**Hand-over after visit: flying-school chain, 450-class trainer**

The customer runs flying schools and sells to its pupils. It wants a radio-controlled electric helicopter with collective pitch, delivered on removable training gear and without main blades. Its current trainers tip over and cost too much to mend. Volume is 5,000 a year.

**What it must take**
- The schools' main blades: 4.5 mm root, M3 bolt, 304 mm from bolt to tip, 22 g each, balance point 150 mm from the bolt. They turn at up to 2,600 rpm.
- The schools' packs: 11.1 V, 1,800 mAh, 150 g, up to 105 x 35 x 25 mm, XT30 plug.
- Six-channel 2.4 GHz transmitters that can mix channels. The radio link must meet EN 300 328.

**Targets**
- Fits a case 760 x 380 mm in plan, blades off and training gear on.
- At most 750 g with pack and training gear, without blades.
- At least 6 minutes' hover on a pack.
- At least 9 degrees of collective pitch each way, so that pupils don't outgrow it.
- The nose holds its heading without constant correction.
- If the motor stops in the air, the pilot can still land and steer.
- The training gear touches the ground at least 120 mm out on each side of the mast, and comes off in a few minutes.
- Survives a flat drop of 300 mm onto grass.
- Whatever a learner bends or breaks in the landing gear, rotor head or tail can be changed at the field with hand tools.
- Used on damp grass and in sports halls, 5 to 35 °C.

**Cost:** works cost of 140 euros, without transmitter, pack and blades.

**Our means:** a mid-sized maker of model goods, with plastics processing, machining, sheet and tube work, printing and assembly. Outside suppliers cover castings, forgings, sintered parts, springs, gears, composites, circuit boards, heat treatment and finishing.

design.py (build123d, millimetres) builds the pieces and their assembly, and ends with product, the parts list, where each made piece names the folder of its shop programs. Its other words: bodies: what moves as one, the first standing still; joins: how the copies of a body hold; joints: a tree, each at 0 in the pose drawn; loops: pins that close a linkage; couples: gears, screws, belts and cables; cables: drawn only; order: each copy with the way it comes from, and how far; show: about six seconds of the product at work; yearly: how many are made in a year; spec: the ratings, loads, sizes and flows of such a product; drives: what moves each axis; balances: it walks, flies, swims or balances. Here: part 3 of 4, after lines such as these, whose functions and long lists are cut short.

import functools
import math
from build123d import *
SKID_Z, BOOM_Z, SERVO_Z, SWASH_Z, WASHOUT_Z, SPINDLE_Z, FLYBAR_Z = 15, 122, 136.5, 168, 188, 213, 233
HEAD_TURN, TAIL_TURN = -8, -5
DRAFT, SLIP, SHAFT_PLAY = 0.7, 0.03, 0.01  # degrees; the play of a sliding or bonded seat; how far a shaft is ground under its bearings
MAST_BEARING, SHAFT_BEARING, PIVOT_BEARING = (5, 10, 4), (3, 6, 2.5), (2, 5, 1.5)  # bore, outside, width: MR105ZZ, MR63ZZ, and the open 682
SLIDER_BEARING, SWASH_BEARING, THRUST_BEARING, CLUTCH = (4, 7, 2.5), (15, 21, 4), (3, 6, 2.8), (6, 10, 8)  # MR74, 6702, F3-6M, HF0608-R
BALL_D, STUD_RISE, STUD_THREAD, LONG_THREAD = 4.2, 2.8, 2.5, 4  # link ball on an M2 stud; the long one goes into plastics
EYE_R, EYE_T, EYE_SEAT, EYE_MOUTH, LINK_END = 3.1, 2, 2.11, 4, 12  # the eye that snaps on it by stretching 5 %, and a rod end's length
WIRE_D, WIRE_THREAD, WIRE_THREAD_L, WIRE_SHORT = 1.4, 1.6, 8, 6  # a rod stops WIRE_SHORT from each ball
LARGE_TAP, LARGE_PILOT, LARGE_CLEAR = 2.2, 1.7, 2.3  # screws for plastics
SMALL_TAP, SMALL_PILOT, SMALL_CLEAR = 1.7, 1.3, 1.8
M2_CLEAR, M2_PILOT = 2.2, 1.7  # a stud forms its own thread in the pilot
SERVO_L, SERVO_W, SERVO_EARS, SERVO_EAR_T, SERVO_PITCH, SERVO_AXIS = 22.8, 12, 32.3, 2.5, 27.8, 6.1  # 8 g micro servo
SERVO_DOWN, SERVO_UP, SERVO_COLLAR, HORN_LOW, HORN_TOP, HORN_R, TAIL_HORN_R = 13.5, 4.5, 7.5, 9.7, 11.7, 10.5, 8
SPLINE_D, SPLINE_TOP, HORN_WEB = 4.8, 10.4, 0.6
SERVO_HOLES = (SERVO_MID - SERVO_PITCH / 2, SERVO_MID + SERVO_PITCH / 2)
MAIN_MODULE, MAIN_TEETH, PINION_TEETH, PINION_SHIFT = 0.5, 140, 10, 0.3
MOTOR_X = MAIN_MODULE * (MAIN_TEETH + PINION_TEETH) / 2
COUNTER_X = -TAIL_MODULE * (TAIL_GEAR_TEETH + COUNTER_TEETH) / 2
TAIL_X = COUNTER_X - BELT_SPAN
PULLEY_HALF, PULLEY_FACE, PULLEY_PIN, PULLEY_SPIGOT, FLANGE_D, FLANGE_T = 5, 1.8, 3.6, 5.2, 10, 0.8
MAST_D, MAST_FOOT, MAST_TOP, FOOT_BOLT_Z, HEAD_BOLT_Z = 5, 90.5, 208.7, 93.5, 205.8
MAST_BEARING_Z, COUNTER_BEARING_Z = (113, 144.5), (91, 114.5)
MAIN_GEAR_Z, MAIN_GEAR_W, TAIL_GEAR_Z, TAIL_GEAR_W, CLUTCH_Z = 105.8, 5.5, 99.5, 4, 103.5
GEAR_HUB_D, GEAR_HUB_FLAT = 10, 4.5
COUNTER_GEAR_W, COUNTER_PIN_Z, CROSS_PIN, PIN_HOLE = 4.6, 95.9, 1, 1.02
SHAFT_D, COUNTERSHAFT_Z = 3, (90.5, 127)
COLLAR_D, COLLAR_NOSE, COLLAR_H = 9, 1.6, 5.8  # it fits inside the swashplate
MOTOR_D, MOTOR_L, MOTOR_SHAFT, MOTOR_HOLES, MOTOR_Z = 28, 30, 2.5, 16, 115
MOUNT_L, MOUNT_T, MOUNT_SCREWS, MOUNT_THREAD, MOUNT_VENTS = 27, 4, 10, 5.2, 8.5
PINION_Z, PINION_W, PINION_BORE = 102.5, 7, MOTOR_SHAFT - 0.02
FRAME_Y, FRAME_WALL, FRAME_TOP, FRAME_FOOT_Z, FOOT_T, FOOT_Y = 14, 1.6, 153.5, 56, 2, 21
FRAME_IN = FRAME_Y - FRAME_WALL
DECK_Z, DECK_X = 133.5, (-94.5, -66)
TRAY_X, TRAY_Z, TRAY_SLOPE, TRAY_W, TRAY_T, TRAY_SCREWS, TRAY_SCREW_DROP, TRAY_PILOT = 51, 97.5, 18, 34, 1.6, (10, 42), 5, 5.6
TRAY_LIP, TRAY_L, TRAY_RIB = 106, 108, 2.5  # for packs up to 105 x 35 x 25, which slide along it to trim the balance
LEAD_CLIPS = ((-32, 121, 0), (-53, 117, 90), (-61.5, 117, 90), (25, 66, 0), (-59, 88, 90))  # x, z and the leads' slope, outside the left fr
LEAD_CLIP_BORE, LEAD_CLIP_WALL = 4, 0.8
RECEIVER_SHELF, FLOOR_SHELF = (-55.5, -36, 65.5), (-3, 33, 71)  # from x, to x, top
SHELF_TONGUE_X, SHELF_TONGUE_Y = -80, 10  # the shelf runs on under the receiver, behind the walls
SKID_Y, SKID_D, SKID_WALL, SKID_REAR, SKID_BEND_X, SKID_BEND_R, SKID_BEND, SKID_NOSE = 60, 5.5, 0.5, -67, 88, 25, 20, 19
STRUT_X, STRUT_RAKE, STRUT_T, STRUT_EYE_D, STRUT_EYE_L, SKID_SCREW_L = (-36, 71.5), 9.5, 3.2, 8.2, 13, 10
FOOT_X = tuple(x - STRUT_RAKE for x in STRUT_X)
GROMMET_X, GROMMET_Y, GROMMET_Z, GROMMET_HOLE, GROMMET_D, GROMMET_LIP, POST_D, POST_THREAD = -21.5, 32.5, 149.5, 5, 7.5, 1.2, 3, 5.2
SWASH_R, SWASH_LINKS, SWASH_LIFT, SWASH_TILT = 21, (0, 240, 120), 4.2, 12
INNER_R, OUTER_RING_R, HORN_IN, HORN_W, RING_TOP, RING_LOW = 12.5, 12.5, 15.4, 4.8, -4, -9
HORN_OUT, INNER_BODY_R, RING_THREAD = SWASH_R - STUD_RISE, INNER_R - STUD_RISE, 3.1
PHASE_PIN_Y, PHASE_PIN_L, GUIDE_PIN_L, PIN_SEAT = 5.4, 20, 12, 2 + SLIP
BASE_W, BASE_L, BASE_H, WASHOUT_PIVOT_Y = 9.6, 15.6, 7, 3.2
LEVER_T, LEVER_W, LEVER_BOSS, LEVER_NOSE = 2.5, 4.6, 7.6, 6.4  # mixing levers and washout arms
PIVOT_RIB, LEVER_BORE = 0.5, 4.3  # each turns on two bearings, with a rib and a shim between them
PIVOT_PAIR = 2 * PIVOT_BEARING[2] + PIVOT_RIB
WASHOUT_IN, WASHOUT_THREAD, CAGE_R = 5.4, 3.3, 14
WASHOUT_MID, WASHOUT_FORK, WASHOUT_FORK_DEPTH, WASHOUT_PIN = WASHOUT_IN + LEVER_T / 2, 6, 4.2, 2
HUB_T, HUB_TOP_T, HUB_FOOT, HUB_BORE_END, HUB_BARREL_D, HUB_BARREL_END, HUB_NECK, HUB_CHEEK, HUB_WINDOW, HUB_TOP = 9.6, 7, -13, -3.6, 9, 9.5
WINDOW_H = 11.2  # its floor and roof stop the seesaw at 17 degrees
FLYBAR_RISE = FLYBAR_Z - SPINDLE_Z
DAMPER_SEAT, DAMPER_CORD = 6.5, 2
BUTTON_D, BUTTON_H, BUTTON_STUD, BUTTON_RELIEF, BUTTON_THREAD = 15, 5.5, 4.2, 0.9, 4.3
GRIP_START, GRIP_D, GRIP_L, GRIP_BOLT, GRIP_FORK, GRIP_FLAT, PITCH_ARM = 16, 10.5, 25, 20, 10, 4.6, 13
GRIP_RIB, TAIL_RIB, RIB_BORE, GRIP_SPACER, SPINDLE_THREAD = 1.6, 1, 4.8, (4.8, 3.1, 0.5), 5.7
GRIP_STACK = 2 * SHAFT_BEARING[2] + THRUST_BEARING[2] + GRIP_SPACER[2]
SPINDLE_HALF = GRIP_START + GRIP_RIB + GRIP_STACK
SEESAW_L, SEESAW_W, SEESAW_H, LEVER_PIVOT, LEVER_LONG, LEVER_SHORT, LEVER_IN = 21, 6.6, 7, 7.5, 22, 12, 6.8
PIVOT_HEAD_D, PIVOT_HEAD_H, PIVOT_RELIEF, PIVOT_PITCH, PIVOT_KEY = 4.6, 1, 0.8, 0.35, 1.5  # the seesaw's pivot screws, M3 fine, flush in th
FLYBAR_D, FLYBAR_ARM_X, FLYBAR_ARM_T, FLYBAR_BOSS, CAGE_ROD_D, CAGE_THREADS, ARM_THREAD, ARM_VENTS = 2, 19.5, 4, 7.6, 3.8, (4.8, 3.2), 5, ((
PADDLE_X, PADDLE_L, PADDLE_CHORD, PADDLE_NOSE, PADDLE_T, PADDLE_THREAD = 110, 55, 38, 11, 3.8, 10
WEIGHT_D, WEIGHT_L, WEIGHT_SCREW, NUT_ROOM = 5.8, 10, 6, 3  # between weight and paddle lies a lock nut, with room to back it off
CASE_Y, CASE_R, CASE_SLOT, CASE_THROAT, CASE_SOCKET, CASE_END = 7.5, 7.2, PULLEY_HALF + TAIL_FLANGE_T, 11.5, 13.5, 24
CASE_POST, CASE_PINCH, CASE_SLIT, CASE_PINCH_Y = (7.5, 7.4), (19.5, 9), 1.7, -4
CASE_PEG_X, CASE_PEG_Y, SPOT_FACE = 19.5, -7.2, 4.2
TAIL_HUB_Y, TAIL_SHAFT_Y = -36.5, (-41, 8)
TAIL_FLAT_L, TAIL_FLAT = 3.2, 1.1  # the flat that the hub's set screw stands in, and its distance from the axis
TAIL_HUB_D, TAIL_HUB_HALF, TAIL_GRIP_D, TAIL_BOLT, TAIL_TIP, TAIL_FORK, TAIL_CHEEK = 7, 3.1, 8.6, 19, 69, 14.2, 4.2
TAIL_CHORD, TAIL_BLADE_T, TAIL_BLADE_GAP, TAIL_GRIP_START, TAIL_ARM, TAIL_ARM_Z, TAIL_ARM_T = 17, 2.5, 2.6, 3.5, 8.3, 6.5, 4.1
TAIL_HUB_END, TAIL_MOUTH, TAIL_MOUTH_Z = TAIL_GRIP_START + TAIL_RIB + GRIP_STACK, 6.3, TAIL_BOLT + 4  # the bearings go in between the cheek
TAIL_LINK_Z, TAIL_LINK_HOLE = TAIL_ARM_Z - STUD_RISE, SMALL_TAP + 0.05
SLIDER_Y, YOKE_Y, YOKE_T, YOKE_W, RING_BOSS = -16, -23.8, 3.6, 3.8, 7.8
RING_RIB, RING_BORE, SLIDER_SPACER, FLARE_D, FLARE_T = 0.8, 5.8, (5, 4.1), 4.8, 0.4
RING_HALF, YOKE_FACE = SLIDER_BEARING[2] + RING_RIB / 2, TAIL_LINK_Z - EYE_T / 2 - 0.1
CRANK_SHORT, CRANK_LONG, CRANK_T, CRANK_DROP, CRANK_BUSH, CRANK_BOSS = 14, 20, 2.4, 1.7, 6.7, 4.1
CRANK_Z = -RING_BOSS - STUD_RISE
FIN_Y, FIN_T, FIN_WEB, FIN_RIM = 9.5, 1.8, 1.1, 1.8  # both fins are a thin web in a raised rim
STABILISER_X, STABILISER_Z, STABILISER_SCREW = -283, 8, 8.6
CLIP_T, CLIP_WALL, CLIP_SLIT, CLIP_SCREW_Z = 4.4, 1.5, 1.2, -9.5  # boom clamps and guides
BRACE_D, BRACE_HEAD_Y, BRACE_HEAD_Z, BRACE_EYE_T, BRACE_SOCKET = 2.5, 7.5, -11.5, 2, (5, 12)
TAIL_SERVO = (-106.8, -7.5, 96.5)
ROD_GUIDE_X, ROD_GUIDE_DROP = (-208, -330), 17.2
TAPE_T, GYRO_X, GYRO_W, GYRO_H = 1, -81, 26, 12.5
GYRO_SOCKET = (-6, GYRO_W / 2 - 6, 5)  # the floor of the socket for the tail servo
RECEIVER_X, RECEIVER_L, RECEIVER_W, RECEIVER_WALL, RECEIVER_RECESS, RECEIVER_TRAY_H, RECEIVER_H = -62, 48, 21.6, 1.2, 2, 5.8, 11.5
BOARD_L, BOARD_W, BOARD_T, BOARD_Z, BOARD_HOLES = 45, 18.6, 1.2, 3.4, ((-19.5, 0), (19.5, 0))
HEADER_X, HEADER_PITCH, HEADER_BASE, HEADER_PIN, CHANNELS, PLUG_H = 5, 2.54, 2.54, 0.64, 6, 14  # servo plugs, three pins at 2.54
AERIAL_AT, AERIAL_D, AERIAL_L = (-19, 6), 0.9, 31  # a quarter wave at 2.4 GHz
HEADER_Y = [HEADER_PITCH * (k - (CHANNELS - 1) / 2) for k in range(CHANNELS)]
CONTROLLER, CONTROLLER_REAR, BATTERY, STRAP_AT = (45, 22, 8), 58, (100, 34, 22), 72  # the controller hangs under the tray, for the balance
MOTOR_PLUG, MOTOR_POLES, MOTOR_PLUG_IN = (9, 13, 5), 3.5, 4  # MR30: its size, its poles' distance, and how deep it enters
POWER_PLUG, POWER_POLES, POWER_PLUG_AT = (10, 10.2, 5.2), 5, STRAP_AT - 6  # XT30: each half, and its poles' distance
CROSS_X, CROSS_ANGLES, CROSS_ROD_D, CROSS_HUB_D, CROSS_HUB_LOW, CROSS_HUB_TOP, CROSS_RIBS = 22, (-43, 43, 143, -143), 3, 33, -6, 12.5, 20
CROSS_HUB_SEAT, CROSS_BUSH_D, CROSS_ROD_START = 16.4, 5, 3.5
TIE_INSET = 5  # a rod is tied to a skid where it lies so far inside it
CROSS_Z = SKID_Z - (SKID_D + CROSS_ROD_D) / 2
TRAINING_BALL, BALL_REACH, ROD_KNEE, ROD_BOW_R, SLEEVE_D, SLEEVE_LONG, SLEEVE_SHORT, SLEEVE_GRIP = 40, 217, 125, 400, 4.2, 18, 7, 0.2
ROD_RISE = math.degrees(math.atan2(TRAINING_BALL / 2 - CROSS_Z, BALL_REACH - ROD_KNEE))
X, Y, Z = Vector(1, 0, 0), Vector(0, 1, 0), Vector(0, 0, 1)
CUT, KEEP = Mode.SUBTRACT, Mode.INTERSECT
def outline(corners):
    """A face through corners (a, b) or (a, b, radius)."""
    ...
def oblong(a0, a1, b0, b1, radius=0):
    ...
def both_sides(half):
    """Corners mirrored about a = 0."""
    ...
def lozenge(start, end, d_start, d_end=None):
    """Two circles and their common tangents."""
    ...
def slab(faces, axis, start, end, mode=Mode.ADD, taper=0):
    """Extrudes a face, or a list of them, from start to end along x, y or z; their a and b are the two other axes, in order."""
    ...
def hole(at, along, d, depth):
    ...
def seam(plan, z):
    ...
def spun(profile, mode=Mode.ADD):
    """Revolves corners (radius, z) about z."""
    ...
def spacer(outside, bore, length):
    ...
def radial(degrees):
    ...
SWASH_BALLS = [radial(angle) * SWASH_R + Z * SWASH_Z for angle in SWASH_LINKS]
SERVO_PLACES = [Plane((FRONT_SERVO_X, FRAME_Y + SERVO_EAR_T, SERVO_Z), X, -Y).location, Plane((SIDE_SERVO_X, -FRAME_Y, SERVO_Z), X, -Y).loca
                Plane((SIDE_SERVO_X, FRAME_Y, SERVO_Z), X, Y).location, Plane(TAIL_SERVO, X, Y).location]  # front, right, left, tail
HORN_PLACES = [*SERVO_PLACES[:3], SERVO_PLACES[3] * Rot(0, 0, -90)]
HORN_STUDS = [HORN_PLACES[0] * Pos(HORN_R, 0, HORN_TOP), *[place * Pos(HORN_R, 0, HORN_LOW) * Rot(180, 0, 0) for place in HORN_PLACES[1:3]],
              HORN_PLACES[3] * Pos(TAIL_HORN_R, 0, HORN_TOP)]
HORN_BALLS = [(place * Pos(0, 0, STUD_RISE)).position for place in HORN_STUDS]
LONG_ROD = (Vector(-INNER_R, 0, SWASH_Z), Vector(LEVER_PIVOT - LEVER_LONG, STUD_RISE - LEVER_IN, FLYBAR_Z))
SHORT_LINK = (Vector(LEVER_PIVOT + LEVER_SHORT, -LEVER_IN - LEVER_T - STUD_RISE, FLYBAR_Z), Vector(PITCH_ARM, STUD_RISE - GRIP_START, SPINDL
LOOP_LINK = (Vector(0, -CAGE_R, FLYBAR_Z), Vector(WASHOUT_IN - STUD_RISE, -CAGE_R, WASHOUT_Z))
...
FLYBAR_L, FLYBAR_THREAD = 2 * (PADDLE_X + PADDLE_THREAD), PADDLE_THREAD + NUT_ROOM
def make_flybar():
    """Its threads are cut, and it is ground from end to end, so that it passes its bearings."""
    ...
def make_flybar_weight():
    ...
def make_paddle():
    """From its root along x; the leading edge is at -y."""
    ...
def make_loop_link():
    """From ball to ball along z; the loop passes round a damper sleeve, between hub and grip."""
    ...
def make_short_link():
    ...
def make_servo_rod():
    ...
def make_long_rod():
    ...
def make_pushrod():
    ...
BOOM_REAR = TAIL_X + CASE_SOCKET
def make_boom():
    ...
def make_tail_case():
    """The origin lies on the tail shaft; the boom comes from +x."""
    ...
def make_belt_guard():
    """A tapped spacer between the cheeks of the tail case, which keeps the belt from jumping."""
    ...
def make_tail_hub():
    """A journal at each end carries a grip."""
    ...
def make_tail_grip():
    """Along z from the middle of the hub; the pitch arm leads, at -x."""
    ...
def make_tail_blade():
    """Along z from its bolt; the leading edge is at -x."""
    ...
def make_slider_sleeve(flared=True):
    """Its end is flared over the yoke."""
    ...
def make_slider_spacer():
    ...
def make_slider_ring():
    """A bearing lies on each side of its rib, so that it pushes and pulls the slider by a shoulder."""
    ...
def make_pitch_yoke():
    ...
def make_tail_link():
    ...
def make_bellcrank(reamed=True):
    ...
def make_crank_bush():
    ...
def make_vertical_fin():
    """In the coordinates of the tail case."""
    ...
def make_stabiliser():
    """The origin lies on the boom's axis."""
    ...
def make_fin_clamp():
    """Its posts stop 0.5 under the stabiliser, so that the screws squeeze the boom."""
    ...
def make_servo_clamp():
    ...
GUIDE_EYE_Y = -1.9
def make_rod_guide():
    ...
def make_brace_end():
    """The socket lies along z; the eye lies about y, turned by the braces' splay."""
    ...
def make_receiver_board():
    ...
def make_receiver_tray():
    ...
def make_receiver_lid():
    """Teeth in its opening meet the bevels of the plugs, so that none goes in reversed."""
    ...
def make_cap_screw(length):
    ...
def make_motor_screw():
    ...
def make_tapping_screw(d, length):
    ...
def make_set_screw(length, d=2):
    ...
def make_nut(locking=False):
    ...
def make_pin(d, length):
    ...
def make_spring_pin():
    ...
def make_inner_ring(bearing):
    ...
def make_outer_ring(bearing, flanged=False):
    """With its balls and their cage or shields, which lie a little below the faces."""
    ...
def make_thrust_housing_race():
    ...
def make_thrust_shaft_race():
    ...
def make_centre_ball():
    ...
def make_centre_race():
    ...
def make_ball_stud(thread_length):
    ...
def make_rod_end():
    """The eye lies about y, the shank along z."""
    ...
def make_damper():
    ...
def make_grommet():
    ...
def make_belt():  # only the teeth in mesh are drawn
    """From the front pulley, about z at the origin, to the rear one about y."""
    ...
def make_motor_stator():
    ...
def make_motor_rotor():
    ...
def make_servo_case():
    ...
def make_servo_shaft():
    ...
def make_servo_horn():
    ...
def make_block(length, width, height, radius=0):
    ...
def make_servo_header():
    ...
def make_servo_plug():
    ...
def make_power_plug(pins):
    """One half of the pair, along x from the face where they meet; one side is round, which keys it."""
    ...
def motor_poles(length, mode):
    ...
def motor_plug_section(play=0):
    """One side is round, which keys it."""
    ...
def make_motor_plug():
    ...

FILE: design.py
def make_speed_controller():
    """The origin lies on the floor of the socket for the motor's plug."""
    length, width, height = CONTROLLER
    with BuildPart() as controller:
        slab(oblong(-width / 2, width / 2, -height / 2, height / 2, 2), "x", -MOTOR_PLUG_IN, length - MOTOR_PLUG_IN)
        slab(motor_plug_section(0.1), "x", 0, -MOTOR_PLUG_IN, CUT)
        motor_poles(MOTOR_PLUG_IN - 0.5, Mode.ADD)
    return controller.part


def make_gyro():
    half, pin, (socket_x, socket_y, socket_z) = GYRO_W / 2, HEADER_PIN / 2, GYRO_SOCKET
    plan = oblong(-half - 0.5, half + 0.5, -half, half, 2.5)
    with BuildPart() as gyro:
        slab(plan, "z", 0, GYRO_H)
        chamfer(gyro.edges().group_by(Axis.Z)[-1], 1)
        seam(plan, 2)
        spun([(0, GYRO_H), (half - 1.2, GYRO_H), (half - 1.8, GYRO_H + 3, 1), (0, GYRO_H + 3.3)])
        slab(oblong(-3, 4, half - 4, half - 0.5, 0.5), "z", GYRO_H - 1, GYRO_H + 4)  # where its leads leave
        for x in (-8, -3):
            hole((x, -half, GYRO_H - 4), Y, 3, 0.8)  # switches
        for x, y, d in ((2.5, 0, 2.6), (7.5, 0, 2.6), (6, -6, 1.8)):
            hole((x, y, GYRO_H + 1.8), Z, d, 2)  # trimmers and lamp
        slab(Pos(socket_x, socket_z) * outline(both_sides([(3.4, -1.3), (3.9, -0.75), (3.9, 1.3)])), "y", socket_y, half, CUT)
        slab([Pos(socket_x + k * HEADER_PITCH, socket_z) * oblong(-pin, pin, -pin, pin) for k in (-1, 0, 1)], "y", socket_y, half - 0.5)
    return gyro.part


def make_band(inside, thick, width, head=None):
    """A strap or cable tie along z round an outline, with its ratchet head at a point of it."""
    with BuildPart() as band:
        slab(Face(inside.outer_wire().offset_2d(thick)), "z", -width / 2, width / 2)
        if head:
            slab(oblong(head[0] - 2, head[0] + 2, head[1], head[1] + 3.4, 0.8), "z", -2.2, 2.2)
        slab(inside, "z", -width, width, CUT)
    return band.part


def make_lead_clip():
    half = LEAD_CLIP_BORE / 2
    with BuildPart() as clip:
        add(make_band(oblong(-half, half, -half, half, 1), LEAD_CLIP_WALL, 4))
        slab(oblong(-4, 4, -4, 4, 1), "x", -half - LEAD_CLIP_WALL, -half)
    return clip.part


def make_brace_rod():
    return make_pin(BRACE_D, BRACE_L)


ROD_OUTER = Pos(ROD_KNEE, 0, 0) * Rot(0, -ROD_RISE, 0) * Pos(math.hypot(BALL_REACH - ROD_KNEE, TRAINING_BALL / 2 - CROSS_Z), 0, 0) * Rot(0, 90, 0)  # the ball's place on it


def make_cross_rod():
    tip = (ROD_OUTER * Pos(0, 0, TRAINING_BALL / 2 + SLEEVE_SHORT - 0.5)).position
    with BuildPart() as rod:
        with BuildLine(Plane.XZ):
            FilletPolyline((CROSS_ROD_START, 0), (ROD_KNEE, 0), (tip.X, tip.Z), radius=ROD_BOW_R)
        with BuildSketch(Plane.YZ.offset(CROSS_ROD_START)):
            Circle(CROSS_ROD_D / 2)
        sweep()
    return rod.part


def make_training_ball():
    with BuildPart() as ball:
        Sphere(TRAINING_BALL / 2)
        Sphere(TRAINING_BALL / 2 - 0.4, mode=CUT)
        Hole(CROSS_ROD_D / 2 + 0.03)
    return ball.part


# ======== Places
def facing(at, out, across=None):
    """A place whose z points out: a screw's head, a stud's ball."""
    return Plane(origin=at, x_dir=across, z_dir=out).location


def link_place(start, end, eye):
    """At one ball, with z toward the other and y as near as it can be to the eye's axis."""
    way = (end - start).normalized()
    return facing(start, way, Vector(eye).cross(way).normalized())


def rod_ends(ends, eyes):
    return [link_place(ends[0], ends[1], eyes[0]), link_place(ends[1], ends[0], eyes[1])]


def rod_middle(ends):
    return facing((ends[0] + ends[1]) / 2, ends[1] - ends[0])


def sided(point, side):
    return Vector(point.X, side * point.Y, point.Z)


SIDES = (-1, 1)  # right, left
FLIP = Rot(180, 0, 0)
HEAD = Rot(0, 0, HEAD_TURN)
HALVES = [HEAD, HEAD * Rot(0, 0, 180)]  # the head's pieces come in pairs, half a turn apart
SWASH, HUB, SEESAW = Pos(0, 0, SWASH_Z), HEAD * Pos(0, 0, SPINDLE_Z), HEAD * Pos(0, 0, FLYBAR_Z)
SPINDLE_ENDS = [half * facing((0, 0, SPINDLE_Z), -Y, X) for half in HALVES]
GRIPS = [end * Pos(0, 0, GRIP_START) for end in SPINDLE_ENDS]
TEETER_AXES = [half * facing((0, -SEESAW_W / 2, FLYBAR_Z), -Y) for half in HALVES]
FLYBAR_ENDS = [half * facing((0, 0, FLYBAR_Z), X, Z) for half in HALVES]
SEESAW_BEARINGS = [axis * Pos(0, 0, -PIVOT_BEARING[2]) for axis in TEETER_AXES] + [end * Pos(0, 0, SEESAW_L / 2 - PIVOT_BEARING[2]) for end in FLYBAR_ENDS]
LEVERS = [half * facing((LEVER_PIVOT, -LEVER_IN, FLYBAR_Z), -Y, X) for half in HALVES]
WASHOUT_ARMS = [half * facing((-WASHOUT_IN, -WASHOUT_PIVOT_Y, WASHOUT_Z), -X, Y) for half in HALVES]
PIVOT_PAIRS = [lever * Pos(0, 0, LEVER_T - PIVOT_PAIR) for lever in LEVERS] + WASHOUT_ARMS
LEVER_BEARINGS = [pair * Pos(0, 0, z) for pair in PIVOT_PAIRS for z in (0, PIVOT_BEARING[2] + PIVOT_RIB)]
FLYBAR_ARMS = [half * facing((-FLYBAR_ARM_X - FLYBAR_ARM_T, 0, FLYBAR_Z), X, -Y) for half in HALVES]
SERVO_RODS = list(zip(HORN_BALLS, SWASH_BALLS))
MAST_BEARINGS = [Pos(0, 0, z) for z in MAST_BEARING_Z]
COUNTER = Pos(COUNTER_X, 0, 0)
COUNTER_BEARINGS = [COUNTER * Pos(0, 0, z) for z in COUNTER_BEARING_Z]
TAIL = Pos(TAIL_X, 0, BOOM_Z)
TAIL_SHAFT = TAIL * Rot(0, TAIL_TURN, 0) * facing((0, 0, 0), Y, Z)
PULLEYS = [COUNTER * Pos(0, 0, BOOM_Z), TAIL_SHAFT]
TAIL_BEARINGS = [TAIL * facing(Y * side * PULLEY_HALF, side * Y) for side in SIDES]
TAIL_HALVES = [TAIL * Pos(0, TAIL_HUB_Y, 0) * Rot(0, TAIL_TURN + turn, 0) for turn in (0, 180)]
GRIP_STACKS = [(grip, GRIP_RIB) for grip in GRIPS] + [(half * Pos(0, 0, TAIL_GRIP_START), TAIL_RIB) for half in TAIL_HALVES]
GRIP_BEARINGS = [grip * Pos(0, 0, z) for grip, rib in GRIP_STACKS for z in (0, rib + GRIP_STACK - SHAFT_BEARING[2])]
THRUST_BEARINGS = [grip * Pos(0, 0, SHAFT_BEARING[2] + rib) for grip, rib in GRIP_STACKS]
TAIL_HINGES = [half * Pos(-TAIL_ARM, YOKE_Y - TAIL_HUB_Y, TAIL_LINK_Z) for half in TAIL_HALVES]
SLIDER = TAIL * facing((0, SLIDER_Y, 0), -Y, X)
CRANK = TAIL * Pos(CRANK_SHORT, SLIDER_Y, CRANK_Z)
STABILISER_AT = Pos(STABILISER_X, 0, BOOM_Z)
SERVO_CLAMPS = [Pos(TAIL_SERVO[0] + x, 0, BOOM_Z) for x in SERVO_HOLES]
SERVO_SCREWS = [place * (Pos(x, 0, SERVO_EAR_T) if k in (1, 2) else Pos(x, 0, 0) * FLIP) for k, place in enumerate(SERVO_PLACES) for x in SERVO_HOLES]
TRAY = Pos(TRAY_X, 0, TRAY_Z) * Rot(0, TRAY_SLOPE, 0)
GROMMETS = [facing((GROMMET_X, side * GROMMET_Y, GROMMET_Z), side * Y) for side in SIDES]
SKIDS = [Pos(SKID_REAR, side * SKID_Y, SKID_Z) for side in SIDES]
BRACE_ENDS = [link_place(sided(BRACE[k], side), sided(BRACE[1 - k], side), (1 - 2 * k) * side * Y) for side in SIDES for k in (0, 1)]
RECEIVER = Pos(RECEIVER_X, 0, RECEIVER_SHELF[2] + TAPE_T)
CONTROLLER_AT = TRAY * Pos(CONTROLLER_REAR + MOTOR_PLUG_IN, 0, -TRAY_T - TAPE_T - CONTROLLER[2] / 2)
GYRO = Pos(GYRO_X, 0, DECK_Z + TAPE_T)
SERVO_PLUGS = [RECEIVER * Pos(HEADER_X, y, BOARD_Z + BOARD_T + HEADER_BASE) for y in HEADER_Y] + [GYRO * facing(GYRO_SOCKET, Y, X)]
POWER = TRAY * Pos(POWER_PLUG_AT, 0, BATTERY[2] + TAPE_T)
LEAD_CLIP_PLACES = [facing((x, FRAME_Y + LEAD_CLIP_WALL + LEAD_CLIP_BORE / 2, z), -X.rotate(Axis.Y, -slope), Y) for x, z, slope in LEAD_CLIPS]
SLIDER_BEARINGS = [SLIDER * Pos(0, 0, z) for z in (-RING_HALF, RING_RIB / 2)]
STRAP_PATH = both_sides([(CONTROLLER[1] / 2 + 0.4, -TRAY_T - TAPE_T - CONTROLLER[2], 2), (TRAY_W / 2 + 0.1, -TRAY_T - 0.1, 0.3), (TRAY_W / 2 + 0.1, BATTERY[2] + 0.1, 2),
                         (POWER_PLUG[1] / 2, BATTERY[2] + TAPE_T + POWER_PLUG[2])])
PANEL_TIE = facing((-51, -FRAME_Y, 72), Z.rotate(Axis.Y, -35), X.rotate(Axis.Y, -35))
CROSS = Pos(CROSS_X, 0, CROSS_Z)
CROSS_RODS = [CROSS * Rot(0, 0, angle) for angle in CROSS_ANGLES]


def rod_guide_place(x):
    """Turned about the boom until the pushrod runs through its eye."""
    rod = PUSHROD[0] + (PUSHROD[1] - PUSHROD[0]) * ((x - PUSHROD[0].X) / (PUSHROD[1].X - PUSHROD[0].X))
    return Pos(x, 0, BOOM_Z) * Rot(math.degrees(math.atan2(rod.Y, BOOM_Z - rod.Z) - math.atan2(GUIDE_EYE_Y, ROD_GUIDE_DROP)), 0, 0)


def skid_tie_place(angle):
    """On a skid, with x toward the middle of the helicopter and y up."""
    side = math.copysign(1, angle)
    return facing((CROSS_X + (SKID_Y - TIE_INSET) / math.tan(math.radians(abs(angle))), side * SKID_Y, SKID_Z), -side * X, -side * Y)


ROD_GUIDES = [rod_guide_place(x) for x in ROD_GUIDE_X]

if __name__ == "__main__":
    cap = {length: make_cap_screw(length) for length in (3, 5, 6, 8, 10, 12, 14)}
    large = {length: make_tapping_screw(LARGE_TAP, length) for length in (6.5, 22)}
    small = {length: make_tapping_screw(SMALL_TAP, length) for length in (4, 6, 8, SKID_SCREW_L)}
    bearings = (MAST_BEARING, SHAFT_BEARING, PIVOT_BEARING, SLIDER_BEARING, SWASH_BEARING)
    inner, outer = {b: make_inner_ring(b) for b in bearings}, {b: make_outer_ring(b) for b in bearings}
    lock_nut, stud, long_stud = make_nut(locking=True), make_ball_stud(STUD_THREAD), make_ball_stud(LONG_THREAD)
    rod_end, set_screw, long_set_screw, sleeve = make_rod_end(), make_set_screw(2), make_set_screw(3), make_short_sleeve()

    def copies(piece, places):
        return [place * piece for place in places]

    assembly = Compound(children=[
        Location() * make_right_frame(),  # Right frame-1
        Location() * make_left_frame(),  # Left frame-1
        *copies(large[22], [facing((x, -FRAME_Y, z), -Y) for x, z in FRAME_SCREWS]),  # Frame screw
        Location() * make_swash_guide(),  # Swash guide-1
        TRAY * make_battery_tray(),  # Battery tray-1
        *copies(large[6.5], [facing((x, side * FRAME_Y, z), side * Y) for side in SIDES for x, z in TRAY_HOLES]),  # Tray screw

        *copies(make_canopy_post(), [facing((GROMMET_X, side * FRAME_Y, GROMMET_Z), side * Y) for side in SIDES]),  # Canopy post
        *copies(cap[6], [facing((GROMMET_X, side * FRAME_IN, GROMMET_Z), -side * Y) for side in SIDES]),  # Post screw
        Location() * make_right_canopy(),  # Right canopy-1
        Location() * make_left_canopy(),  # Left canopy-1
        Location() * make_windscreen(),  # Windscreen-1
        Location() * make_ridge_strip(),  # Ridge strip-1
        Location() * make_canopy_clip(),  # Canopy clip-1
        *copies(make_grommet(), GROMMETS),  # Grommet

        Pos(STRUT_X[0], 0, SKID_Z) * make_rear_strut(),  # Rear strut-1
        Pos(STRUT_X[1], 0, SKID_Z) * make_front_strut(),  # Front strut-1
        *copies(large[6.5], [Pos(x, side * FOOT_Y, FRAME_FOOT_Z + FOOT_T) for x in FOOT_X for side in SIDES]),  # Strut screw
        *copies(make_skid(), SKIDS),  # Skid
        *copies(make_skid_cap(), [skid * end for skid in SKIDS for end in (Rot(0, -90, 0), SKID_TIP * Rot(0, 90, 0))]),  # Skid cap
        *copies(small[SKID_SCREW_L], [facing((STRUT_X[0], side * (SKID_Y + STRUT_EYE_D / 2), SKID_Z), side * Y) for side in SIDES]),  # Skid screw

        CROSS * make_cross_hub(),  # Cross hub-1
        *copies(make_cross_bush(), [rod * facing((CROSS_HUB_SEAT, 0, 0), X) for rod in CROSS_RODS]),  # Cross bush
        *copies(make_cross_rod(), CROSS_RODS),  # Cross rod
        *copies(sleeve, [rod * facing((CROSS_HUB_SEAT + 2, 0, 0), X) for rod in CROSS_RODS]),  # Hub sleeve
        *copies(make_training_ball(), [rod * ROD_OUTER for rod in CROSS_RODS]),  # Training ball
        *copies(make_ball_sleeve(), [rod * ROD_OUTER * FLIP * Pos(0, 0, TRAINING_BALL / 2 + 0.1) for rod in CROSS_RODS]),  # Ball sleeve
        *copies(sleeve, [rod * ROD_OUTER * Pos(0, 0, TRAINING_BALL / 2 + 0.1) for rod in CROSS_RODS]),  # Tip sleeve
        *copies(make_band(lozenge((0, 0), (TIE_INSET + 0.5, CROSS_Z - SKID_Z), SKID_D + 0.04, 5), 0.9, 2, (0, SKID_D / 2)), map(skid_tie_place, CROSS_ANGLES)),  # Skid tie

        Pos(MOTOR_X, 0, MOTOR_Z) * make_motor_mount(),  # Motor mount-1
        *copies(cap[6], [facing((x, side * FRAME_Y, MOUNT_SCREW_Z), side * Y) for side in SIDES for x in MOUNT_SCREW_X]),  # Mount screw
        Pos(MOTOR_X, 0, MOTOR_Z) * make_motor_stator(),  # Motor stator-1
        Pos(MOTOR_X, 0, MOTOR_Z) * make_motor_rotor(),  # Motor rotor-1
        *copies(make_motor_screw(), [facing((MOTOR_X, side * MOTOR_HOLES / 2, MOTOR_Z - MOUNT_T), -Z) for side in SIDES]),  # Motor screw
        Pos(MOTOR_X, 0, PINION_Z) * Rot(0, 0, 180 / PINION_TEETH) * make_pinion(),  # Pinion-1
        HEAD * Pos(0, 0, MAST_FOOT) * make_mast(),  # Mast-1
        *copies(inner[MAST_BEARING], MAST_BEARINGS),  # Mast bearing inner
        *copies(outer[MAST_BEARING], MAST_BEARINGS),  # Mast bearing outer
        Pos(0, 0, MAST_BEARING_Z[1] + MAST_BEARING[2]) * Rot(0, 0, 225) * make_mast_collar(),  # Mast collar-1
        *copies(set_screw, [facing(radial(a) * ((MAST_D - SHAFT_PLAY) / 2 + 2) + Z * (MAST_BEARING_Z[1] + MAST_BEARING[2] + (COLLAR_NOSE + COLLAR_H) / 2), radial(a)) for a in (225, 315)]),  # Collar screw
        HEAD * Pos(0, 0, MAST_FOOT) * make_clutch_sleeve(),  # Clutch sleeve-1
        Pos(0, 0, CLUTCH_Z) * spacer(CLUTCH[1], CLUTCH[0], CLUTCH[2]),  # Roller clutch-1
        Pos(0, 0, MAIN_GEAR_Z) * make_main_gear(),  # Main gear-1
        HEAD * Pos(0, 0, TAIL_GEAR_Z) * make_tail_drive_gear(),  # Tail drive gear-1
        *copies(cap[14], [HEAD * facing((GEAR_HUB_FLAT, 0, FOOT_BOLT_Z), X), HEAD * facing((HUB_T / 2, 0, HEAD_BOLT_Z), X)]),  # Mast bolt
        *copies(lock_nut, [HEAD * facing((-GEAR_HUB_FLAT, 0, FOOT_BOLT_Z), -X), HEAD * facing((-HUB_T / 2, 0, HEAD_BOLT_Z), -X)]),  # Mast nut
        COUNTER * Pos(0, 0, COUNTERSHAFT_Z[0]) * make_countershaft(),  # Countershaft-1
        *copies(inner[SHAFT_BEARING], COUNTER_BEARINGS + GRIP_BEARINGS),  # Shaft bearing inner
        *copies(outer[SHAFT_BEARING], COUNTER_BEARINGS + GRIP_BEARINGS),  # Shaft bearing outer
        COUNTER * Pos(0, 0, TAIL_GEAR_Z) * make_counter_gear(),  # Counter gear-1
        COUNTER * Pos(0, 0, TAIL_GEAR_Z + COUNTER_GEAR_W / 2) * make_counter_spacer(),  # Counter spacer-1
        *copies(make_pulley(), PULLEYS),  # Pulley
        *copies(make_pulley_flange(), [pulley * Pos(0, 0, -PULLEY_FACE) * FLIP for pulley in PULLEYS]),  # Pulley flange
        *copies(make_spring_pin(), [place * facing((-3, 0, 0), X) for place in (COUNTER * Pos(0, 0, COUNTER_PIN_Z), *[p * Pos(0, 0, PULLEY_PIN) for p in PULLEYS])]),  # Cross pin
        COUNTER * Pos(0, 0, BOOM_Z) * make_belt(),  # Belt-1

        *copies(make_servo_case(), SERVO_PLACES),  # Servo case
        *copies(make_servo_shaft(), HORN_PLACES),  # Servo shaft
        *copies(make_servo_horn(), HORN_PLACES),  # Servo horn
        *copies(small[4], [horn * Pos(0, 0, SPLINE_TOP + HORN_WEB) for horn in HORN_PLACES]),  # Horn screw
        *copies(small[6], SERVO_SCREWS),  # Servo screw
        *copies(long_stud, HORN_STUDS),  # Horn stud
        *copies(make_nut(), [place * FLIP * Pos(0, 0, HORN_TOP - HORN_LOW) for place in HORN_STUDS]),  # Horn nut
        *copies(make_servo_rod(), map(rod_middle, SERVO_RODS)),  # Servo rod
        *copies(rod_end, [place for ends, angle in zip(SERVO_RODS, SWASH_LINKS) for place in rod_ends(ends, (Y, radial(angle)))]),  # Servo rod end
        SWASH * make_swash_outer_ring(),  # Swash outer ring-1
        *copies(stud, [SWASH * facing(radial(angle) * HORN_OUT, radial(angle)) for angle in SWASH_LINKS]),  # Outer stud
        SWASH * facing((-HORN_IN, 0, 0), -X) * make_pin(2, GUIDE_PIN_L),  # Guide pin-1
        SWASH * Pos(0, 0, RING_TOP - SWASH_BEARING[2]) * inner[SWASH_BEARING],  # Swash bearing inner-1
        SWASH * Pos(0, 0, RING_TOP - SWASH_BEARING[2]) * outer[SWASH_BEARING],  # Swash bearing outer-1
        HEAD * SWASH * make_swash_inner_ring(),  # Swash inner ring-1
        *copies(stud, [half * SWASH * facing(way * INNER_BODY_R, way) for way in (-X, -Y) for half in HALVES]),  # Inner stud
        SWASH * make_centre_ball(),  # Centre ball-1
        SWASH * make_centre_race(),  # Centre race-1
        HEAD * Pos(0, 0, WASHOUT_Z) * make_washout_base(),  # Washout base-1
        *copies(make_washout_arm(), WASHOUT_ARMS),  # Washout arm
        *copies(cap[6], [arm * Pos(0, 0, PIVOT_PAIR) for arm in WASHOUT_ARMS]),  # Washout screw
        *copies(stud, [arm * Pos(WASHOUT_LONG, 0, 0) * FLIP for arm in WASHOUT_ARMS]),  # Washout stud
        *copies(make_washout_link(), [half * Pos(0, -INNER_R, SWASH_Z) for half in HALVES]),  # Washout link
        *copies(make_pin(WASHOUT_PIN, WASHOUT_FORK), [arm * Pos(-WASHOUT_SHORT, 0, (LEVER_T - WASHOUT_FORK) / 2) for arm in WASHOUT_ARMS]),  # Washout pin

        HUB * make_rotor_hub(),  # Rotor hub-1
        HUB * Pos(0, 0, HUB_TOP) * make_head_button(),  # Head button-1
        *copies(make_pin(2, PHASE_PIN_L), [half * Pos(0, PHASE_PIN_Y, SPINDLE_Z + HUB_FOOT + 4 - PHASE_PIN_L) for half in HALVES]),  # Phase pin
        SPINDLE_ENDS[0] * make_spindle(),  # Spindle-1
        *copies(make_damper(), [end * Pos(0, 0, HUB_BARREL_END - k * DAMPER_CORD) for end in SPINDLE_ENDS for k in (1.5, 0.5)]),  # Damper
        *copies(make_damper_sleeve(), [end * Pos(0, 0, HUB_BARREL_END) for end in SPINDLE_ENDS]),  # Damper sleeve
        *copies(make_main_grip(), GRIPS),  # Main grip
        *copies(make_thrust_housing_race(), THRUST_BEARINGS),  # Thrust housing race
        *copies(make_thrust_shaft_race(), THRUST_BEARINGS),  # Thrust shaft race
        *copies(make_grip_spacer(), [bearing * Pos(0, 0, THRUST_BEARING[2]) for bearing in THRUST_BEARINGS]),  # Grip spacer
        *copies(spacer(5, M2_CLEAR, 0.3), [end * Pos(0, 0, SPINDLE_HALF) for end in SPINDLE_ENDS]),  # Spindle washer
        *copies(cap[5], [end * Pos(0, 0, SPINDLE_HALF + 0.3) for end in SPINDLE_ENDS]),  # Spindle screw
        *copies(stud, [grip * Pos(PITCH_ARM, 0, 0) * FLIP for grip in GRIPS]),  # Grip stud
        SEESAW * make_seesaw(),  # Seesaw-1
        *copies(inner[PIVOT_BEARING], SEESAW_BEARINGS + LEVER_BEARINGS),  # Pivot bearing inner
        *copies(outer[PIVOT_BEARING], SEESAW_BEARINGS + LEVER_BEARINGS),  # Pivot bearing outer
        *copies(make_pivot_shim(), [pair * Pos(0, 0, PIVOT_BEARING[2]) for pair in PIVOT_PAIRS]),  # Pivot shim
        *copies(make_pivot_screw(), [axis * Pos(0, 0, SLIP) for axis in TEETER_AXES]),  # Pivot screw
        *copies(make_mixing_lever(), LEVERS),  # Mixing lever
        *copies(make_lever_spacer(), [lever * Pos(0, 0, SEESAW_W / 2 - LEVER_IN) for lever in LEVERS]),  # Lever spacer
        *copies(cap[8], [lever * Pos(0, 0, LEVER_T) for lever in LEVERS]),  # Lever screw
        *copies(stud, [lever * place for lever in LEVERS for place in (Pos(-LEVER_LONG, 0, 0) * FLIP, Pos(LEVER_SHORT, 0, LEVER_T))]),  # Lever stud
        FLYBAR_ENDS[0] * make_flybar(),  # Flybar-1
        *copies(make_flybar_spacer(), [end * Pos(0, 0, SEESAW_L / 2) for end in FLYBAR_ENDS]),  # Flybar spacer
        *copies(make_flybar_arm(), FLYBAR_ARMS),  # Flybar arm
        *copies(long_set_screw, [arm * facing((0, (SHAFT_PLAY - FLYBAR_D) / 2 - 3, FLYBAR_ARM_T / 2), -Y) for arm in FLYBAR_ARMS]),  # Arm screw
        *copies(make_cage_rod(), [arm * Pos(CAGE_R, 0, FLYBAR_ARM_T) for arm in FLYBAR_ARMS]),  # Cage rod
        *copies(cap[8], [arm * Pos(CAGE_R, 0, 0) * FLIP for arm in FLYBAR_ARMS]),  # Cage screw
        *copies(stud, [arm * Pos(CAGE_R, 0, FLYBAR_ARM_T + CAGE_ROD_L) for arm in FLYBAR_ARMS]),  # Cage stud
        *copies(make_flybar_weight(), [end * Pos(0, 0, PADDLE_X - NUT_ROOM - WEIGHT_L) for end in FLYBAR_ENDS]),  # Flybar weight
        *copies(set_screw, [end * facing(((FLYBAR_D - SHAFT_PLAY) / 2 + 2, 0, PADDLE_X - NUT_ROOM - WEIGHT_L + WEIGHT_SCREW), X) for end in FLYBAR_ENDS]),  # Weight screw
        *copies(make_nut(), [end * Pos(0, 0, PADDLE_X) * FLIP for end in FLYBAR_ENDS]),  # Paddle nut
        *copies(make_paddle(), [half * Pos(PADDLE_X, 0, FLYBAR_Z) for half in HALVES]),  # Paddle
        *copies(make_loop_link(), [half * link_place(*LOOP_LINK, Y) for half in HALVES]),  # Loop link
        *copies(make_short_link(), [half * link_place(*SHORT_LINK, Y) for half in HALVES]),  # Short link
        *copies(make_long_rod(), [half * rod_middle(LONG_ROD) for half in HALVES]),  # Long rod
        *copies(rod_end, [half * place for half in HALVES for place in rod_ends(LONG_ROD, (X, Y))]),  # Long rod end

        Pos(BOOM_REAR, 0, BOOM_Z) * make_boom(),  # Boom-1
        TAIL * make_tail_case(),  # Tail case-1
        TAIL * facing((CASE_POST[0], 0, CASE_POST[1]), Y) * make_belt_guard(),  # Belt guard-1
        TAIL * make_vertical_fin(),  # Vertical fin-1
        TAIL * facing((CASE_POST[0], FIN_Y + FIN_T, CASE_POST[1]), Y) * cap[10],  # Fin screw-1
        TAIL * facing((CASE_POST[0], -CASE_Y, CASE_POST[1]), -Y) * cap[6],  # Guard screw-1
        TAIL * facing((CASE_PINCH[0], FIN_Y + FIN_T, CASE_PINCH[1]), Y) * cap[6],  # Short fin screw-1
        TAIL * facing((CASE_PINCH[0], CASE_PINCH_Y, CASE_PINCH[1]), -Y) * cap[8],  # Pinch screw-1
        TAIL * facing((CASE_PEG_X, CASE_PEG_Y, 0), -Y) * cap[3],  # Boom screw-1
        TAIL_SHAFT * Pos(0, 0, TAIL_SHAFT_Y[0]) * make_tail_shaft(),  # Tail shaft-1
        *copies(inner[SHAFT_BEARING], TAIL_BEARINGS),  # Tail bearing inner
        *copies(make_outer_ring(SHAFT_BEARING, flanged=True), TAIL_BEARINGS),  # Tail bearing outer
        TAIL_HALVES[0] * make_tail_hub(),  # Tail hub-1
        TAIL_HALVES[0] * facing((TAIL_FLAT + 3, 0, 0), X) * make_set_screw(3, d=3),  # Tail hub screw-1
        *copies(make_tail_grip(), TAIL_HALVES),  # Tail grip
        *copies(cap[5], [half * Pos(0, 0, TAIL_HUB_END) for half in TAIL_HALVES]),  # Tail grip screw
        *copies(long_stud, [half * Pos(-TAIL_ARM, 0, TAIL_ARM_Z) * FLIP for half in TAIL_HALVES]),  # Tail grip stud
        *copies(make_tail_blade(), [half * Pos(0, 0, TAIL_BOLT) for half in TAIL_HALVES]),  # Tail blade
        *copies(cap[12], [half * facing((0, -TAIL_CHEEK, TAIL_BOLT), -Y) for half in TAIL_HALVES]),  # Blade bolt
        *copies(lock_nut, [half * facing((0, TAIL_CHEEK, TAIL_BOLT), Y) for half in TAIL_HALVES]),  # Blade nut
        SLIDER * make_slider_sleeve(),  # Slider sleeve-1
        *copies(inner[SLIDER_BEARING], SLIDER_BEARINGS),  # Slider bearing inner
        *copies(outer[SLIDER_BEARING], SLIDER_BEARINGS),  # Slider bearing outer
        SLIDER * Pos(0, 0, -RING_RIB / 2) * make_slider_spacer(),  # Slider spacer-1
        SLIDER * make_slider_ring(),  # Slider ring-1
        SLIDER * facing((0, -RING_BOSS, 0), -Y) * long_stud,  # Slider stud-1
        SLIDER * Rot(0, 0, -TAIL_TURN) * make_pitch_yoke(),  # Pitch yoke-1
        *copies(make_tail_link(), [hinge * FLIP for hinge in TAIL_HINGES]),  # Tail link
        *copies(small[6], [hinge * Pos(0, 0, EYE_T / 2 + 0.1) for hinge in TAIL_HINGES]),  # Link screw
        CRANK * make_bellcrank(),  # Bellcrank-1
        CRANK * Pos(0, 0, -CRANK_Z - CASE_R - CRANK_BUSH) * make_crank_bush(),  # Crank bush-1
        CRANK * Pos(0, 0, -CRANK_Z - CASE_R - CRANK_BUSH) * FLIP * cap[10],  # Crank screw-1
        CRANK * Pos(0, CRANK_LONG, -CRANK_DROP) * FLIP * long_stud,  # Crank stud-1
        rod_middle(PUSHROD) * make_pushrod(),  # Pushrod-1
        *copies(rod_end, rod_ends(PUSHROD, (Y, Z))),  # Pushrod end
        *copies(make_servo_clamp(), SERVO_CLAMPS),  # Servo clamp
        *copies(make_rod_guide(), ROD_GUIDES),  # Rod guide
        *copies(small[8], [clip * facing((0, -3.2, CLIP_SCREW_Z), -Y) for clip in SERVO_CLAMPS + ROD_GUIDES]),  # Clip screw
        STABILISER_AT * make_stabiliser(),  # Stabiliser-1
        STABILISER_AT * make_fin_clamp(),  # Fin clamp-1
        *copies(small[6], [STABILISER_AT * Pos(0, side * STABILISER_SCREW, STABILISER_Z + FIN_WEB) for side in SIDES]),  # Stabiliser screw
        *copies(make_brace_rod(), [rod_middle([sided(end, side) for end in BRACE]) * Pos(0, 0, -BRACE_L / 2) for side in SIDES]),  # Brace rod
        *copies(make_brace_end(), BRACE_ENDS),  # Brace end
        *copies(large[6.5], [facing(sided(end + Y * (BRACE_EYE_T / 2), side), side * Y) for side in SIDES for end in BRACE]),  # Brace screw

        Pos(GYRO_X, 0, DECK_Z) * make_block(GYRO_W - 2, GYRO_W - 2, TAPE_T),  # Gyro tape-1
        GYRO * make_gyro(),  # Gyro-1
        Pos((SHELF_TONGUE_X + RECEIVER_SHELF[1]) / 2 - 1, 0, RECEIVER_SHELF[2]) * make_block(40, 2 * SHELF_TONGUE_Y, TAPE_T),  # Receiver tape-1
        RECEIVER * make_receiver_tray(),  # Receiver tray-1
        RECEIVER * Pos(0, 0, BOARD_Z) * make_receiver_board(),  # Receiver board-1
        RECEIVER * make_receiver_lid(),  # Receiver lid-1
        *copies(small[6], [RECEIVER * Pos(x, y, RECEIVER_RECESS) * FLIP for x, y in BOARD_HOLES]),  # Receiver screw
        RECEIVER * Pos(*AERIAL_AT, BOARD_Z) * make_pin(AERIAL_D, BOARD_T + AERIAL_L),  # Aerial-1
        *copies(make_servo_header(), [plug * Pos(0, 0, -HEADER_BASE) for plug in SERVO_PLUGS[:CHANNELS]]),  # Servo header
        *copies(make_servo_plug(), SERVO_PLUGS),  # Servo plug
        PANEL_TIE * make_band(oblong(-6.6, 7.4, -0.02, FRAME_WALL + 0.02, 0.2), 0.9, 2, (-5.6, -4)),  # Panel tie-1
        *copies(make_lead_clip(), LEAD_CLIP_PLACES),  # Lead clip
        POWER * Pos(0, 0, -TAPE_T) * make_block(2 * POWER_PLUG[0], POWER_PLUG[1], TAPE_T),  # Plug pad-1
        POWER * make_power_plug(True),  # Power plug-1
        POWER * make_power_plug(False),  # Battery socket-1
        TRAY * Pos(CONTROLLER_REAR + CONTROLLER[0] / 2, 0, -TRAY_T - TAPE_T) * make_block(36, 18, TAPE_T),  # Controller tape-1
        CONTROLLER_AT * make_speed_controller(),  # Speed controller-1
        CONTROLLER_AT * make_motor_plug(),  # Motor plug-1
        TRAY * Pos(TRAY_LIP - BATTERY[0] / 2, 0, 0) * make_block(*BATTERY, 2),  # Battery-1
        TRAY * facing((STRAP_AT, 0, 0), X, Y) * make_band(outline(STRAP_PATH), 1, 12),  # Battery strap-1
    ])


# ======== Product
def of(name, *numbers):
    return [f"{name}-{k}" for k in numbers]


def first(name, count):
    return of(name, *range(1, count + 1))


def rings(name, *numbers):
    """Both rings of bearings."""
    return [f"{name} bearing {ring}-{k}" for k in numbers for ring in ("inner", "outer")]


def point(place, x=0, y=0, z=0):
    return [round(v, 4) for v in (place * Pos(x, y, z)).position]


def way(place, x=0, y=0, z=1):
    return [round(v, 5) for v in (place * Pos(x, y, z)).position - place.position]


def made(material, finish, *names, **more):
    return {name: {"folder": name.lower().replace(" ", "_"), "material": material, "finish": finish, **more} for name in names}


def bought(what, *names, **more):
    return {name: {"bought": what, **more} for name in names}


def thread(male, d, start, end, pitch=None):
    return {"male": male, "d": d, "pitch": pitch or {1.6: 0.35, 2: 0.4, 3: 0.5}[d], "from": list(start), "to": list(end)}


def bearing_pieces(name, size, grams, kind="shielded"):
    what = "ball bearing {} x {} x {}, {}".format(*size, kind)
    return {**bought(what, f"{name} bearing inner", material="bearing steel 100Cr6", finish="steel", grams=round(0.3 * grams, 2)),
            **bought(what, f"{name} bearing outer", material="bearing steel 100Cr6", finish="steel", grams=round(0.7 * grams, 2))}


def rod_threads(length, d=WIRE_THREAD, long=WIRE_THREAD_L):
    return [thread(True, d, (0, 0, end * length / 2), (0, 0, end * (length / 2 - long))) for end in SIDES]


ALUMINIUM, PURPLE, BLACK, ORANGE = "aluminium 6061-T6", "#a0309a anodised aluminium", "black plastic", "#e8682c plastic"
MOTOR = "brushless outrunner motor 28 x 30, 3800 KV, 11.1 V 25 A, shaft 2.5"
SERVO = "hobby servo micro 8 g, plastic gears, 5 V, 0.12 N m"
CENTRE = "spherical plain bearing 5 x 11 x 5"
THRUST = "thrust ball bearing 3 x 6 x 2.8"
pieces = {
    **made("PA6-GF30", BLACK, "Right frame", "Left frame", "Swash guide", "Battery tray", "Fin clamp", "Brace end", "Tail grip", "Slider ring", "Pitch yoke", "Bellcrank"),
    **made("PA6", BLACK, "Front strut", "Rear strut", "Skid cap", "Servo clamp", "Rod guide"),
    **made("PA6", BLACK, "Washout link", "Loop link", "Short link", "Tail link", flexible=True),  # the links are stiff; only their eyes, 1 mm in the wall, spring over the balls
    **made("PA6", ORANGE, "Paddle", "Tail blade", "Vertical fin", "Stabiliser"),

    **made("acetal (POM)", "white plastic", "Main gear", "Tail drive gear", "Counter gear", "Pulley", "Pulley flange"),
    **made("ABS", BLACK, "Receiver tray", "Receiver lid"),
    **made("ABS", "white plastic", "Canopy clip", "Ridge strip"),
    **made("ABS", "#f0ebdc plastic", "Cross hub"),
    **made("ABS", "#e8c020 plastic", "Cross bush"),
    **made("silicone", "#3a6ea0 rubber", "Ball sleeve"),
    **made("silicone", "#3a6ea0 rubber", "Tip sleeve", folder="short_sleeve"),
    **made("silicone", "black rubber", "Hub sleeve", folder="short_sleeve"),
    **made("PETG", "white plastic", "Right canopy", "Left canopy", flexible=True),
    **made("PETG", "#30281e smoked plastic", "Windscreen", flexible=True),
    **made(ALUMINIUM, PURPLE, "Rotor hub", "Head button", "Main grip", "Seesaw", "Mixing lever", "Flybar arm", "Cage rod", "Flybar spacer", "Damper sleeve",
           "Washout base", "Washout arm", "Swash inner ring", "Swash outer ring", "Tail case"),
    **made(ALUMINIUM, "aluminium", "Motor mount", "Canopy post", "Belt guard", "Counter spacer"),
    **made("aluminium 6063-T6", "#2a2826 anodised aluminium", "Boom", "Skid"),
    **made("brass C360", "brass", "Pinion", "Slider spacer", "Crank bush", "Lever spacer", "Pivot shim", "Grip spacer"),
    **made("phosphor bronze", "bronze", "Slider sleeve", set=True),
    **made("brass C360", "nickel", "Flybar weight"),
    **made("stainless steel 420", "stainless steel", "Mast", "Countershaft", "Tail shaft", "Spindle"),
    **made("bearing steel 100Cr6", "steel", "Clutch sleeve"),
    **made("stainless steel 303", "stainless steel", "Tail hub", "Mast collar", "Pivot screw"),
    **made("stainless spring steel 301", "stainless steel", "Flybar", threads=rod_threads(FLYBAR_L, FLYBAR_D, FLYBAR_THREAD)),
    **made("stainless steel 304", "stainless steel", "Servo rod", "Long rod"),
    **made("stainless steel 304", "blackened steel", "Pushrod"),
    **made("FR4", "green", "Receiver board"),
    **bought("TAPPING 2.2x22", "Frame screw"), **bought("TAPPING 2.2x6.5", "Strut screw", "Brace screw", "Tray screw"), **bought("TAPPING 1.7x8", "Clip screw"),
    **bought("TAPPING 1.7x6", "Servo screw", "Link screw", "Stabiliser screw", "Receiver screw"), **bought("TAPPING 1.7x10", "Skid screw"), **bought("TAPPING 1.7x4", "Horn screw"),
    **bought("ISO4762 M2x3", "Boom screw"), **bought("ISO4762 M2x5", "Tail grip screw", "Spindle screw", finish="zinc steel"), **bought("ISO4762 M2x6", "Washout screw", finish="zinc steel"),
    **bought("ISO4762 M2x6", "Post screw", "Mount screw", "Guard screw", "Short fin screw"), **bought("ISO4762 M2x8", "Lever screw", "Cage screw", "Pinch screw", finish="zinc steel"),
    **bought("ISO4762 M2x10", "Crank screw", "Fin screw"), **bought("ISO4762 M2x12", "Blade bolt"), **bought("ISO4762 M2x14", "Mast bolt"), **bought("ISO7380 M3x8", "Motor screw"),
    **bought("ISO4026 M2x2", "Weight screw", "Collar screw"), **bought("ISO4026 M2x3", "Arm screw"), **bought("ISO4026 M3x3", "Tail hub screw"),
    **bought("ISO10511 M2", "Mast nut", "Blade nut"), **bought("ISO4032 M2", "Horn nut", "Paddle nut"), **bought("ISO7089 M2", "Spindle washer"),
    **bought("ISO2338 2x12", "Guide pin"), **bought("ISO2338 2x20", "Phase pin"),
    **bought("ORING 3x2", "Damper"),
    **bought("hinge pin 2 x 6, knurled at one end", "Washout pin", material="steel", finish="steel", grams=0.15),  # the knurl isn't drawn
    **bought("slotted spring pin ISO 8752 1 x 6", "Cross pin", material="spring steel", finish="blackened steel", grams=0.02, flexible=True),
    **bought("tinned copper wire 0.9", "Aerial", material="copper", finish="tin", grams=0.2),
    **bought("link ball 4.2 on an M2 stud", "Outer stud", "Inner stud", "Washout stud", "Grip stud", "Lever stud", "Cage stud",
             material="stainless steel", finish="stainless steel", grams=0.35, threads=[thread(True, 2, (0, 0, 0), (0, 0, -STUD_THREAD))]),
    **bought("link ball 4.2 on a long M2 stud", "Horn stud",
             material="stainless steel", finish="stainless steel", grams=0.38, threads=[thread(True, 2, (0, 0, 0), (0, 0, -LONG_THREAD))]),
    **bought("link ball 4.2 on a thread-forming M2 stud for plastics", "Tail grip stud", "Slider stud", "Crank stud",
             material="stainless steel", finish="stainless steel", grams=0.38, threads=[thread(True, 2, (0, 0, 0), (0, 0, -LONG_THREAD), -0.4)]),
    # A rod forms its own thread in these, and is set by turning them; only their eyes are springy
    **bought("snap-on ball link for 4.2 balls, M1.6", "Servo rod end", "Long rod end", "Pushrod end", material="PA6", finish=BLACK, grams=0.12, flexible=True, threads=[thread(False, 1.6, (0, 0, LINK_END), (0, 0, 5))]),
    **bearing_pieces("Mast", MAST_BEARING, 1.3), **bearing_pieces("Shaft", SHAFT_BEARING, 0.3), **bearing_pieces("Pivot", PIVOT_BEARING, 0.15, "open, greased"),
    **bearing_pieces("Tail", SHAFT_BEARING, 0.35, "flanged, shielded"), **bearing_pieces("Slider", SLIDER_BEARING, 0.33), **bearing_pieces("Swash", SWASH_BEARING, 3.6),
    **bought(THRUST, "Thrust housing race", material="bearing steel 100Cr6", finish="steel", grams=0.25), **bought(THRUST, "Thrust shaft race", material="bearing steel 100Cr6", finish="steel", grams=0.12),
    **bought(CENTRE, "Centre ball", material="brass", finish="brass", grams=1.4), **bought(CENTRE, "Centre race", material="steel", finish="steel", grams=1.6),
    **bought("drawn-cup roller clutch 6 x 10 x 8, one way, cup knurled for plastics", "Roller clutch", material="bearing steel 100Cr6", finish="steel", grams=2),  # the knurl isn't drawn
    **bought("timing belt round-tooth 2 mm, 3 wide, endless, 774 long, 387 teeth", "Belt", material="rubber", finish="black rubber", grams=3, flexible=True),
    **bought(MOTOR, "Motor stator", material="steel", finish="aluminium", grams=34, threads=[thread(False, 3, (0, side * MOTOR_HOLES / 2, 0), (0, side * MOTOR_HOLES / 2, 5.5)) for side in SIDES]),
    **bought(MOTOR, "Motor rotor", material="steel", finish="steel", grams=24),
    **bought(SERVO, "Servo case", material="ABS", finish=BLACK, grams=7.5), **bought(SERVO, "Servo shaft", material="acetal (POM)", finish="white plastic", grams=0.3),
    **bought("servo arm with a 4.8 spline socket", "Servo horn", material="acetal (POM)", finish=BLACK, grams=0.3),
    **bought("heading-hold tail gyro, sensor and controller module, 5 V 0.2 W", "Gyro", material="ABS", finish=BLACK, grams=14),
    **bought("brushless speed controller 11.1 V 25 A with MR30 motor socket, 5 V 3 A regulator, over-current, over-temperature and low-voltage cut-off", "Speed controller", material="PVC", finish="#d8c890 plastic", grams=25),
    **bought("lithium polymer pack 3S 11.1 V 1800 mAh 20C with balance lead", "Battery", material="PVC", finish="#28486e plastic", grams=150),  # that lead isn't drawn
    **bought("keyed power plug XT30 male, 30 A", "Power plug", material="PA6", finish="#c02820 plastic", grams=0.9),
    **bought("keyed power socket XT30 female, 30 A", "Battery socket", material="PA6", finish="#c02820 plastic", grams=0.9),
    **bought("keyed three-pole motor plug MR30, 30 A", "Motor plug", material="PA6", finish="#e8c020 plastic", grams=1.2),
    **bought("pin header 1 x 3, 2.54 pitch, 3 A", "Servo header", material="brass", finish=BLACK, grams=0.1),
    **bought("keyed three-pole servo plug, 2.54 pitch, 3 A", "Servo plug", material="PA6", finish=BLACK, grams=0.3),
    **bought("cable tie 2 x 60, nylon, 60 N", "Panel tie", material="PA6", finish="white plastic", grams=0.1, flexible=True),
    **bought("self-adhesive cable clip 4, nylon", "Lead clip", material="PA6", finish=BLACK, grams=0.1),
    **bought("hook-and-loop strap 12 x 200", "Battery strap", material="fabric", finish="black fabric", grams=1.5, flexible=True),
    **bought("double-sided foam tape 1 mm", "Gyro tape", "Receiver tape", "Controller tape", "Plug pad", material="foam", finish="black foam", grams=0.1),
    **bought("rubber grommet 3 x 5 x 7.5", "Grommet", material="rubber", finish="black rubber", grams=0.1),
    **bought("pultruded carbon rod 2.5", "Brace rod", material="carbon fibre", finish=BLACK, grams=1.7),
    **bought("pultruded carbon rod 3", "Cross rod", material="carbon fibre", finish=BLACK, grams=2.7),
    **bought("table-tennis ball 40, pierced", "Training ball", material="ABS", finish="#f0ebdc plastic", grams=2.7),
    **bought("cable tie 2 x 80, nylon, 60 N", "Skid tie", material="PA6", finish="#c8dc28 plastic", grams=0.1, flexible=True),
}
TAPPED = {
    "Canopy post": [thread(False, 2, (0, 0, 0), (0, 0, POST_THREAD))],
    "Head button": [thread(True, 3, (0, 0, -BUTTON_RELIEF), (0, 0, -BUTTON_STUD))],
    "Rotor hub": [thread(False, 3, (0, 0, HUB_TOP), (0, 0, FLYBAR_RISE + WINDOW_H / 2)),
                  *[thread(False, 3, (0, side * (HUB_CHEEK - PIVOT_HEAD_H), FLYBAR_RISE), (0, side * HUB_WINDOW, FLYBAR_RISE), PIVOT_PITCH) for side in SIDES]],
    "Pivot screw": [thread(True, 3, (0, 0, PIVOT_NECK - PIVOT_RELIEF), (0, 0, 0), PIVOT_PITCH)],
    "Paddle": [thread(False, 2, (0, 0, 0), (PADDLE_THREAD + 1, 0, 0))],
    "Servo rod": rod_threads(SERVO_ROD_L), "Long rod": rod_threads(LONG_ROD_L), "Pushrod": rod_threads(PUSHROD_L)}
for name, threads in TAPPED.items():
    pieces[name]["threads"] = threads
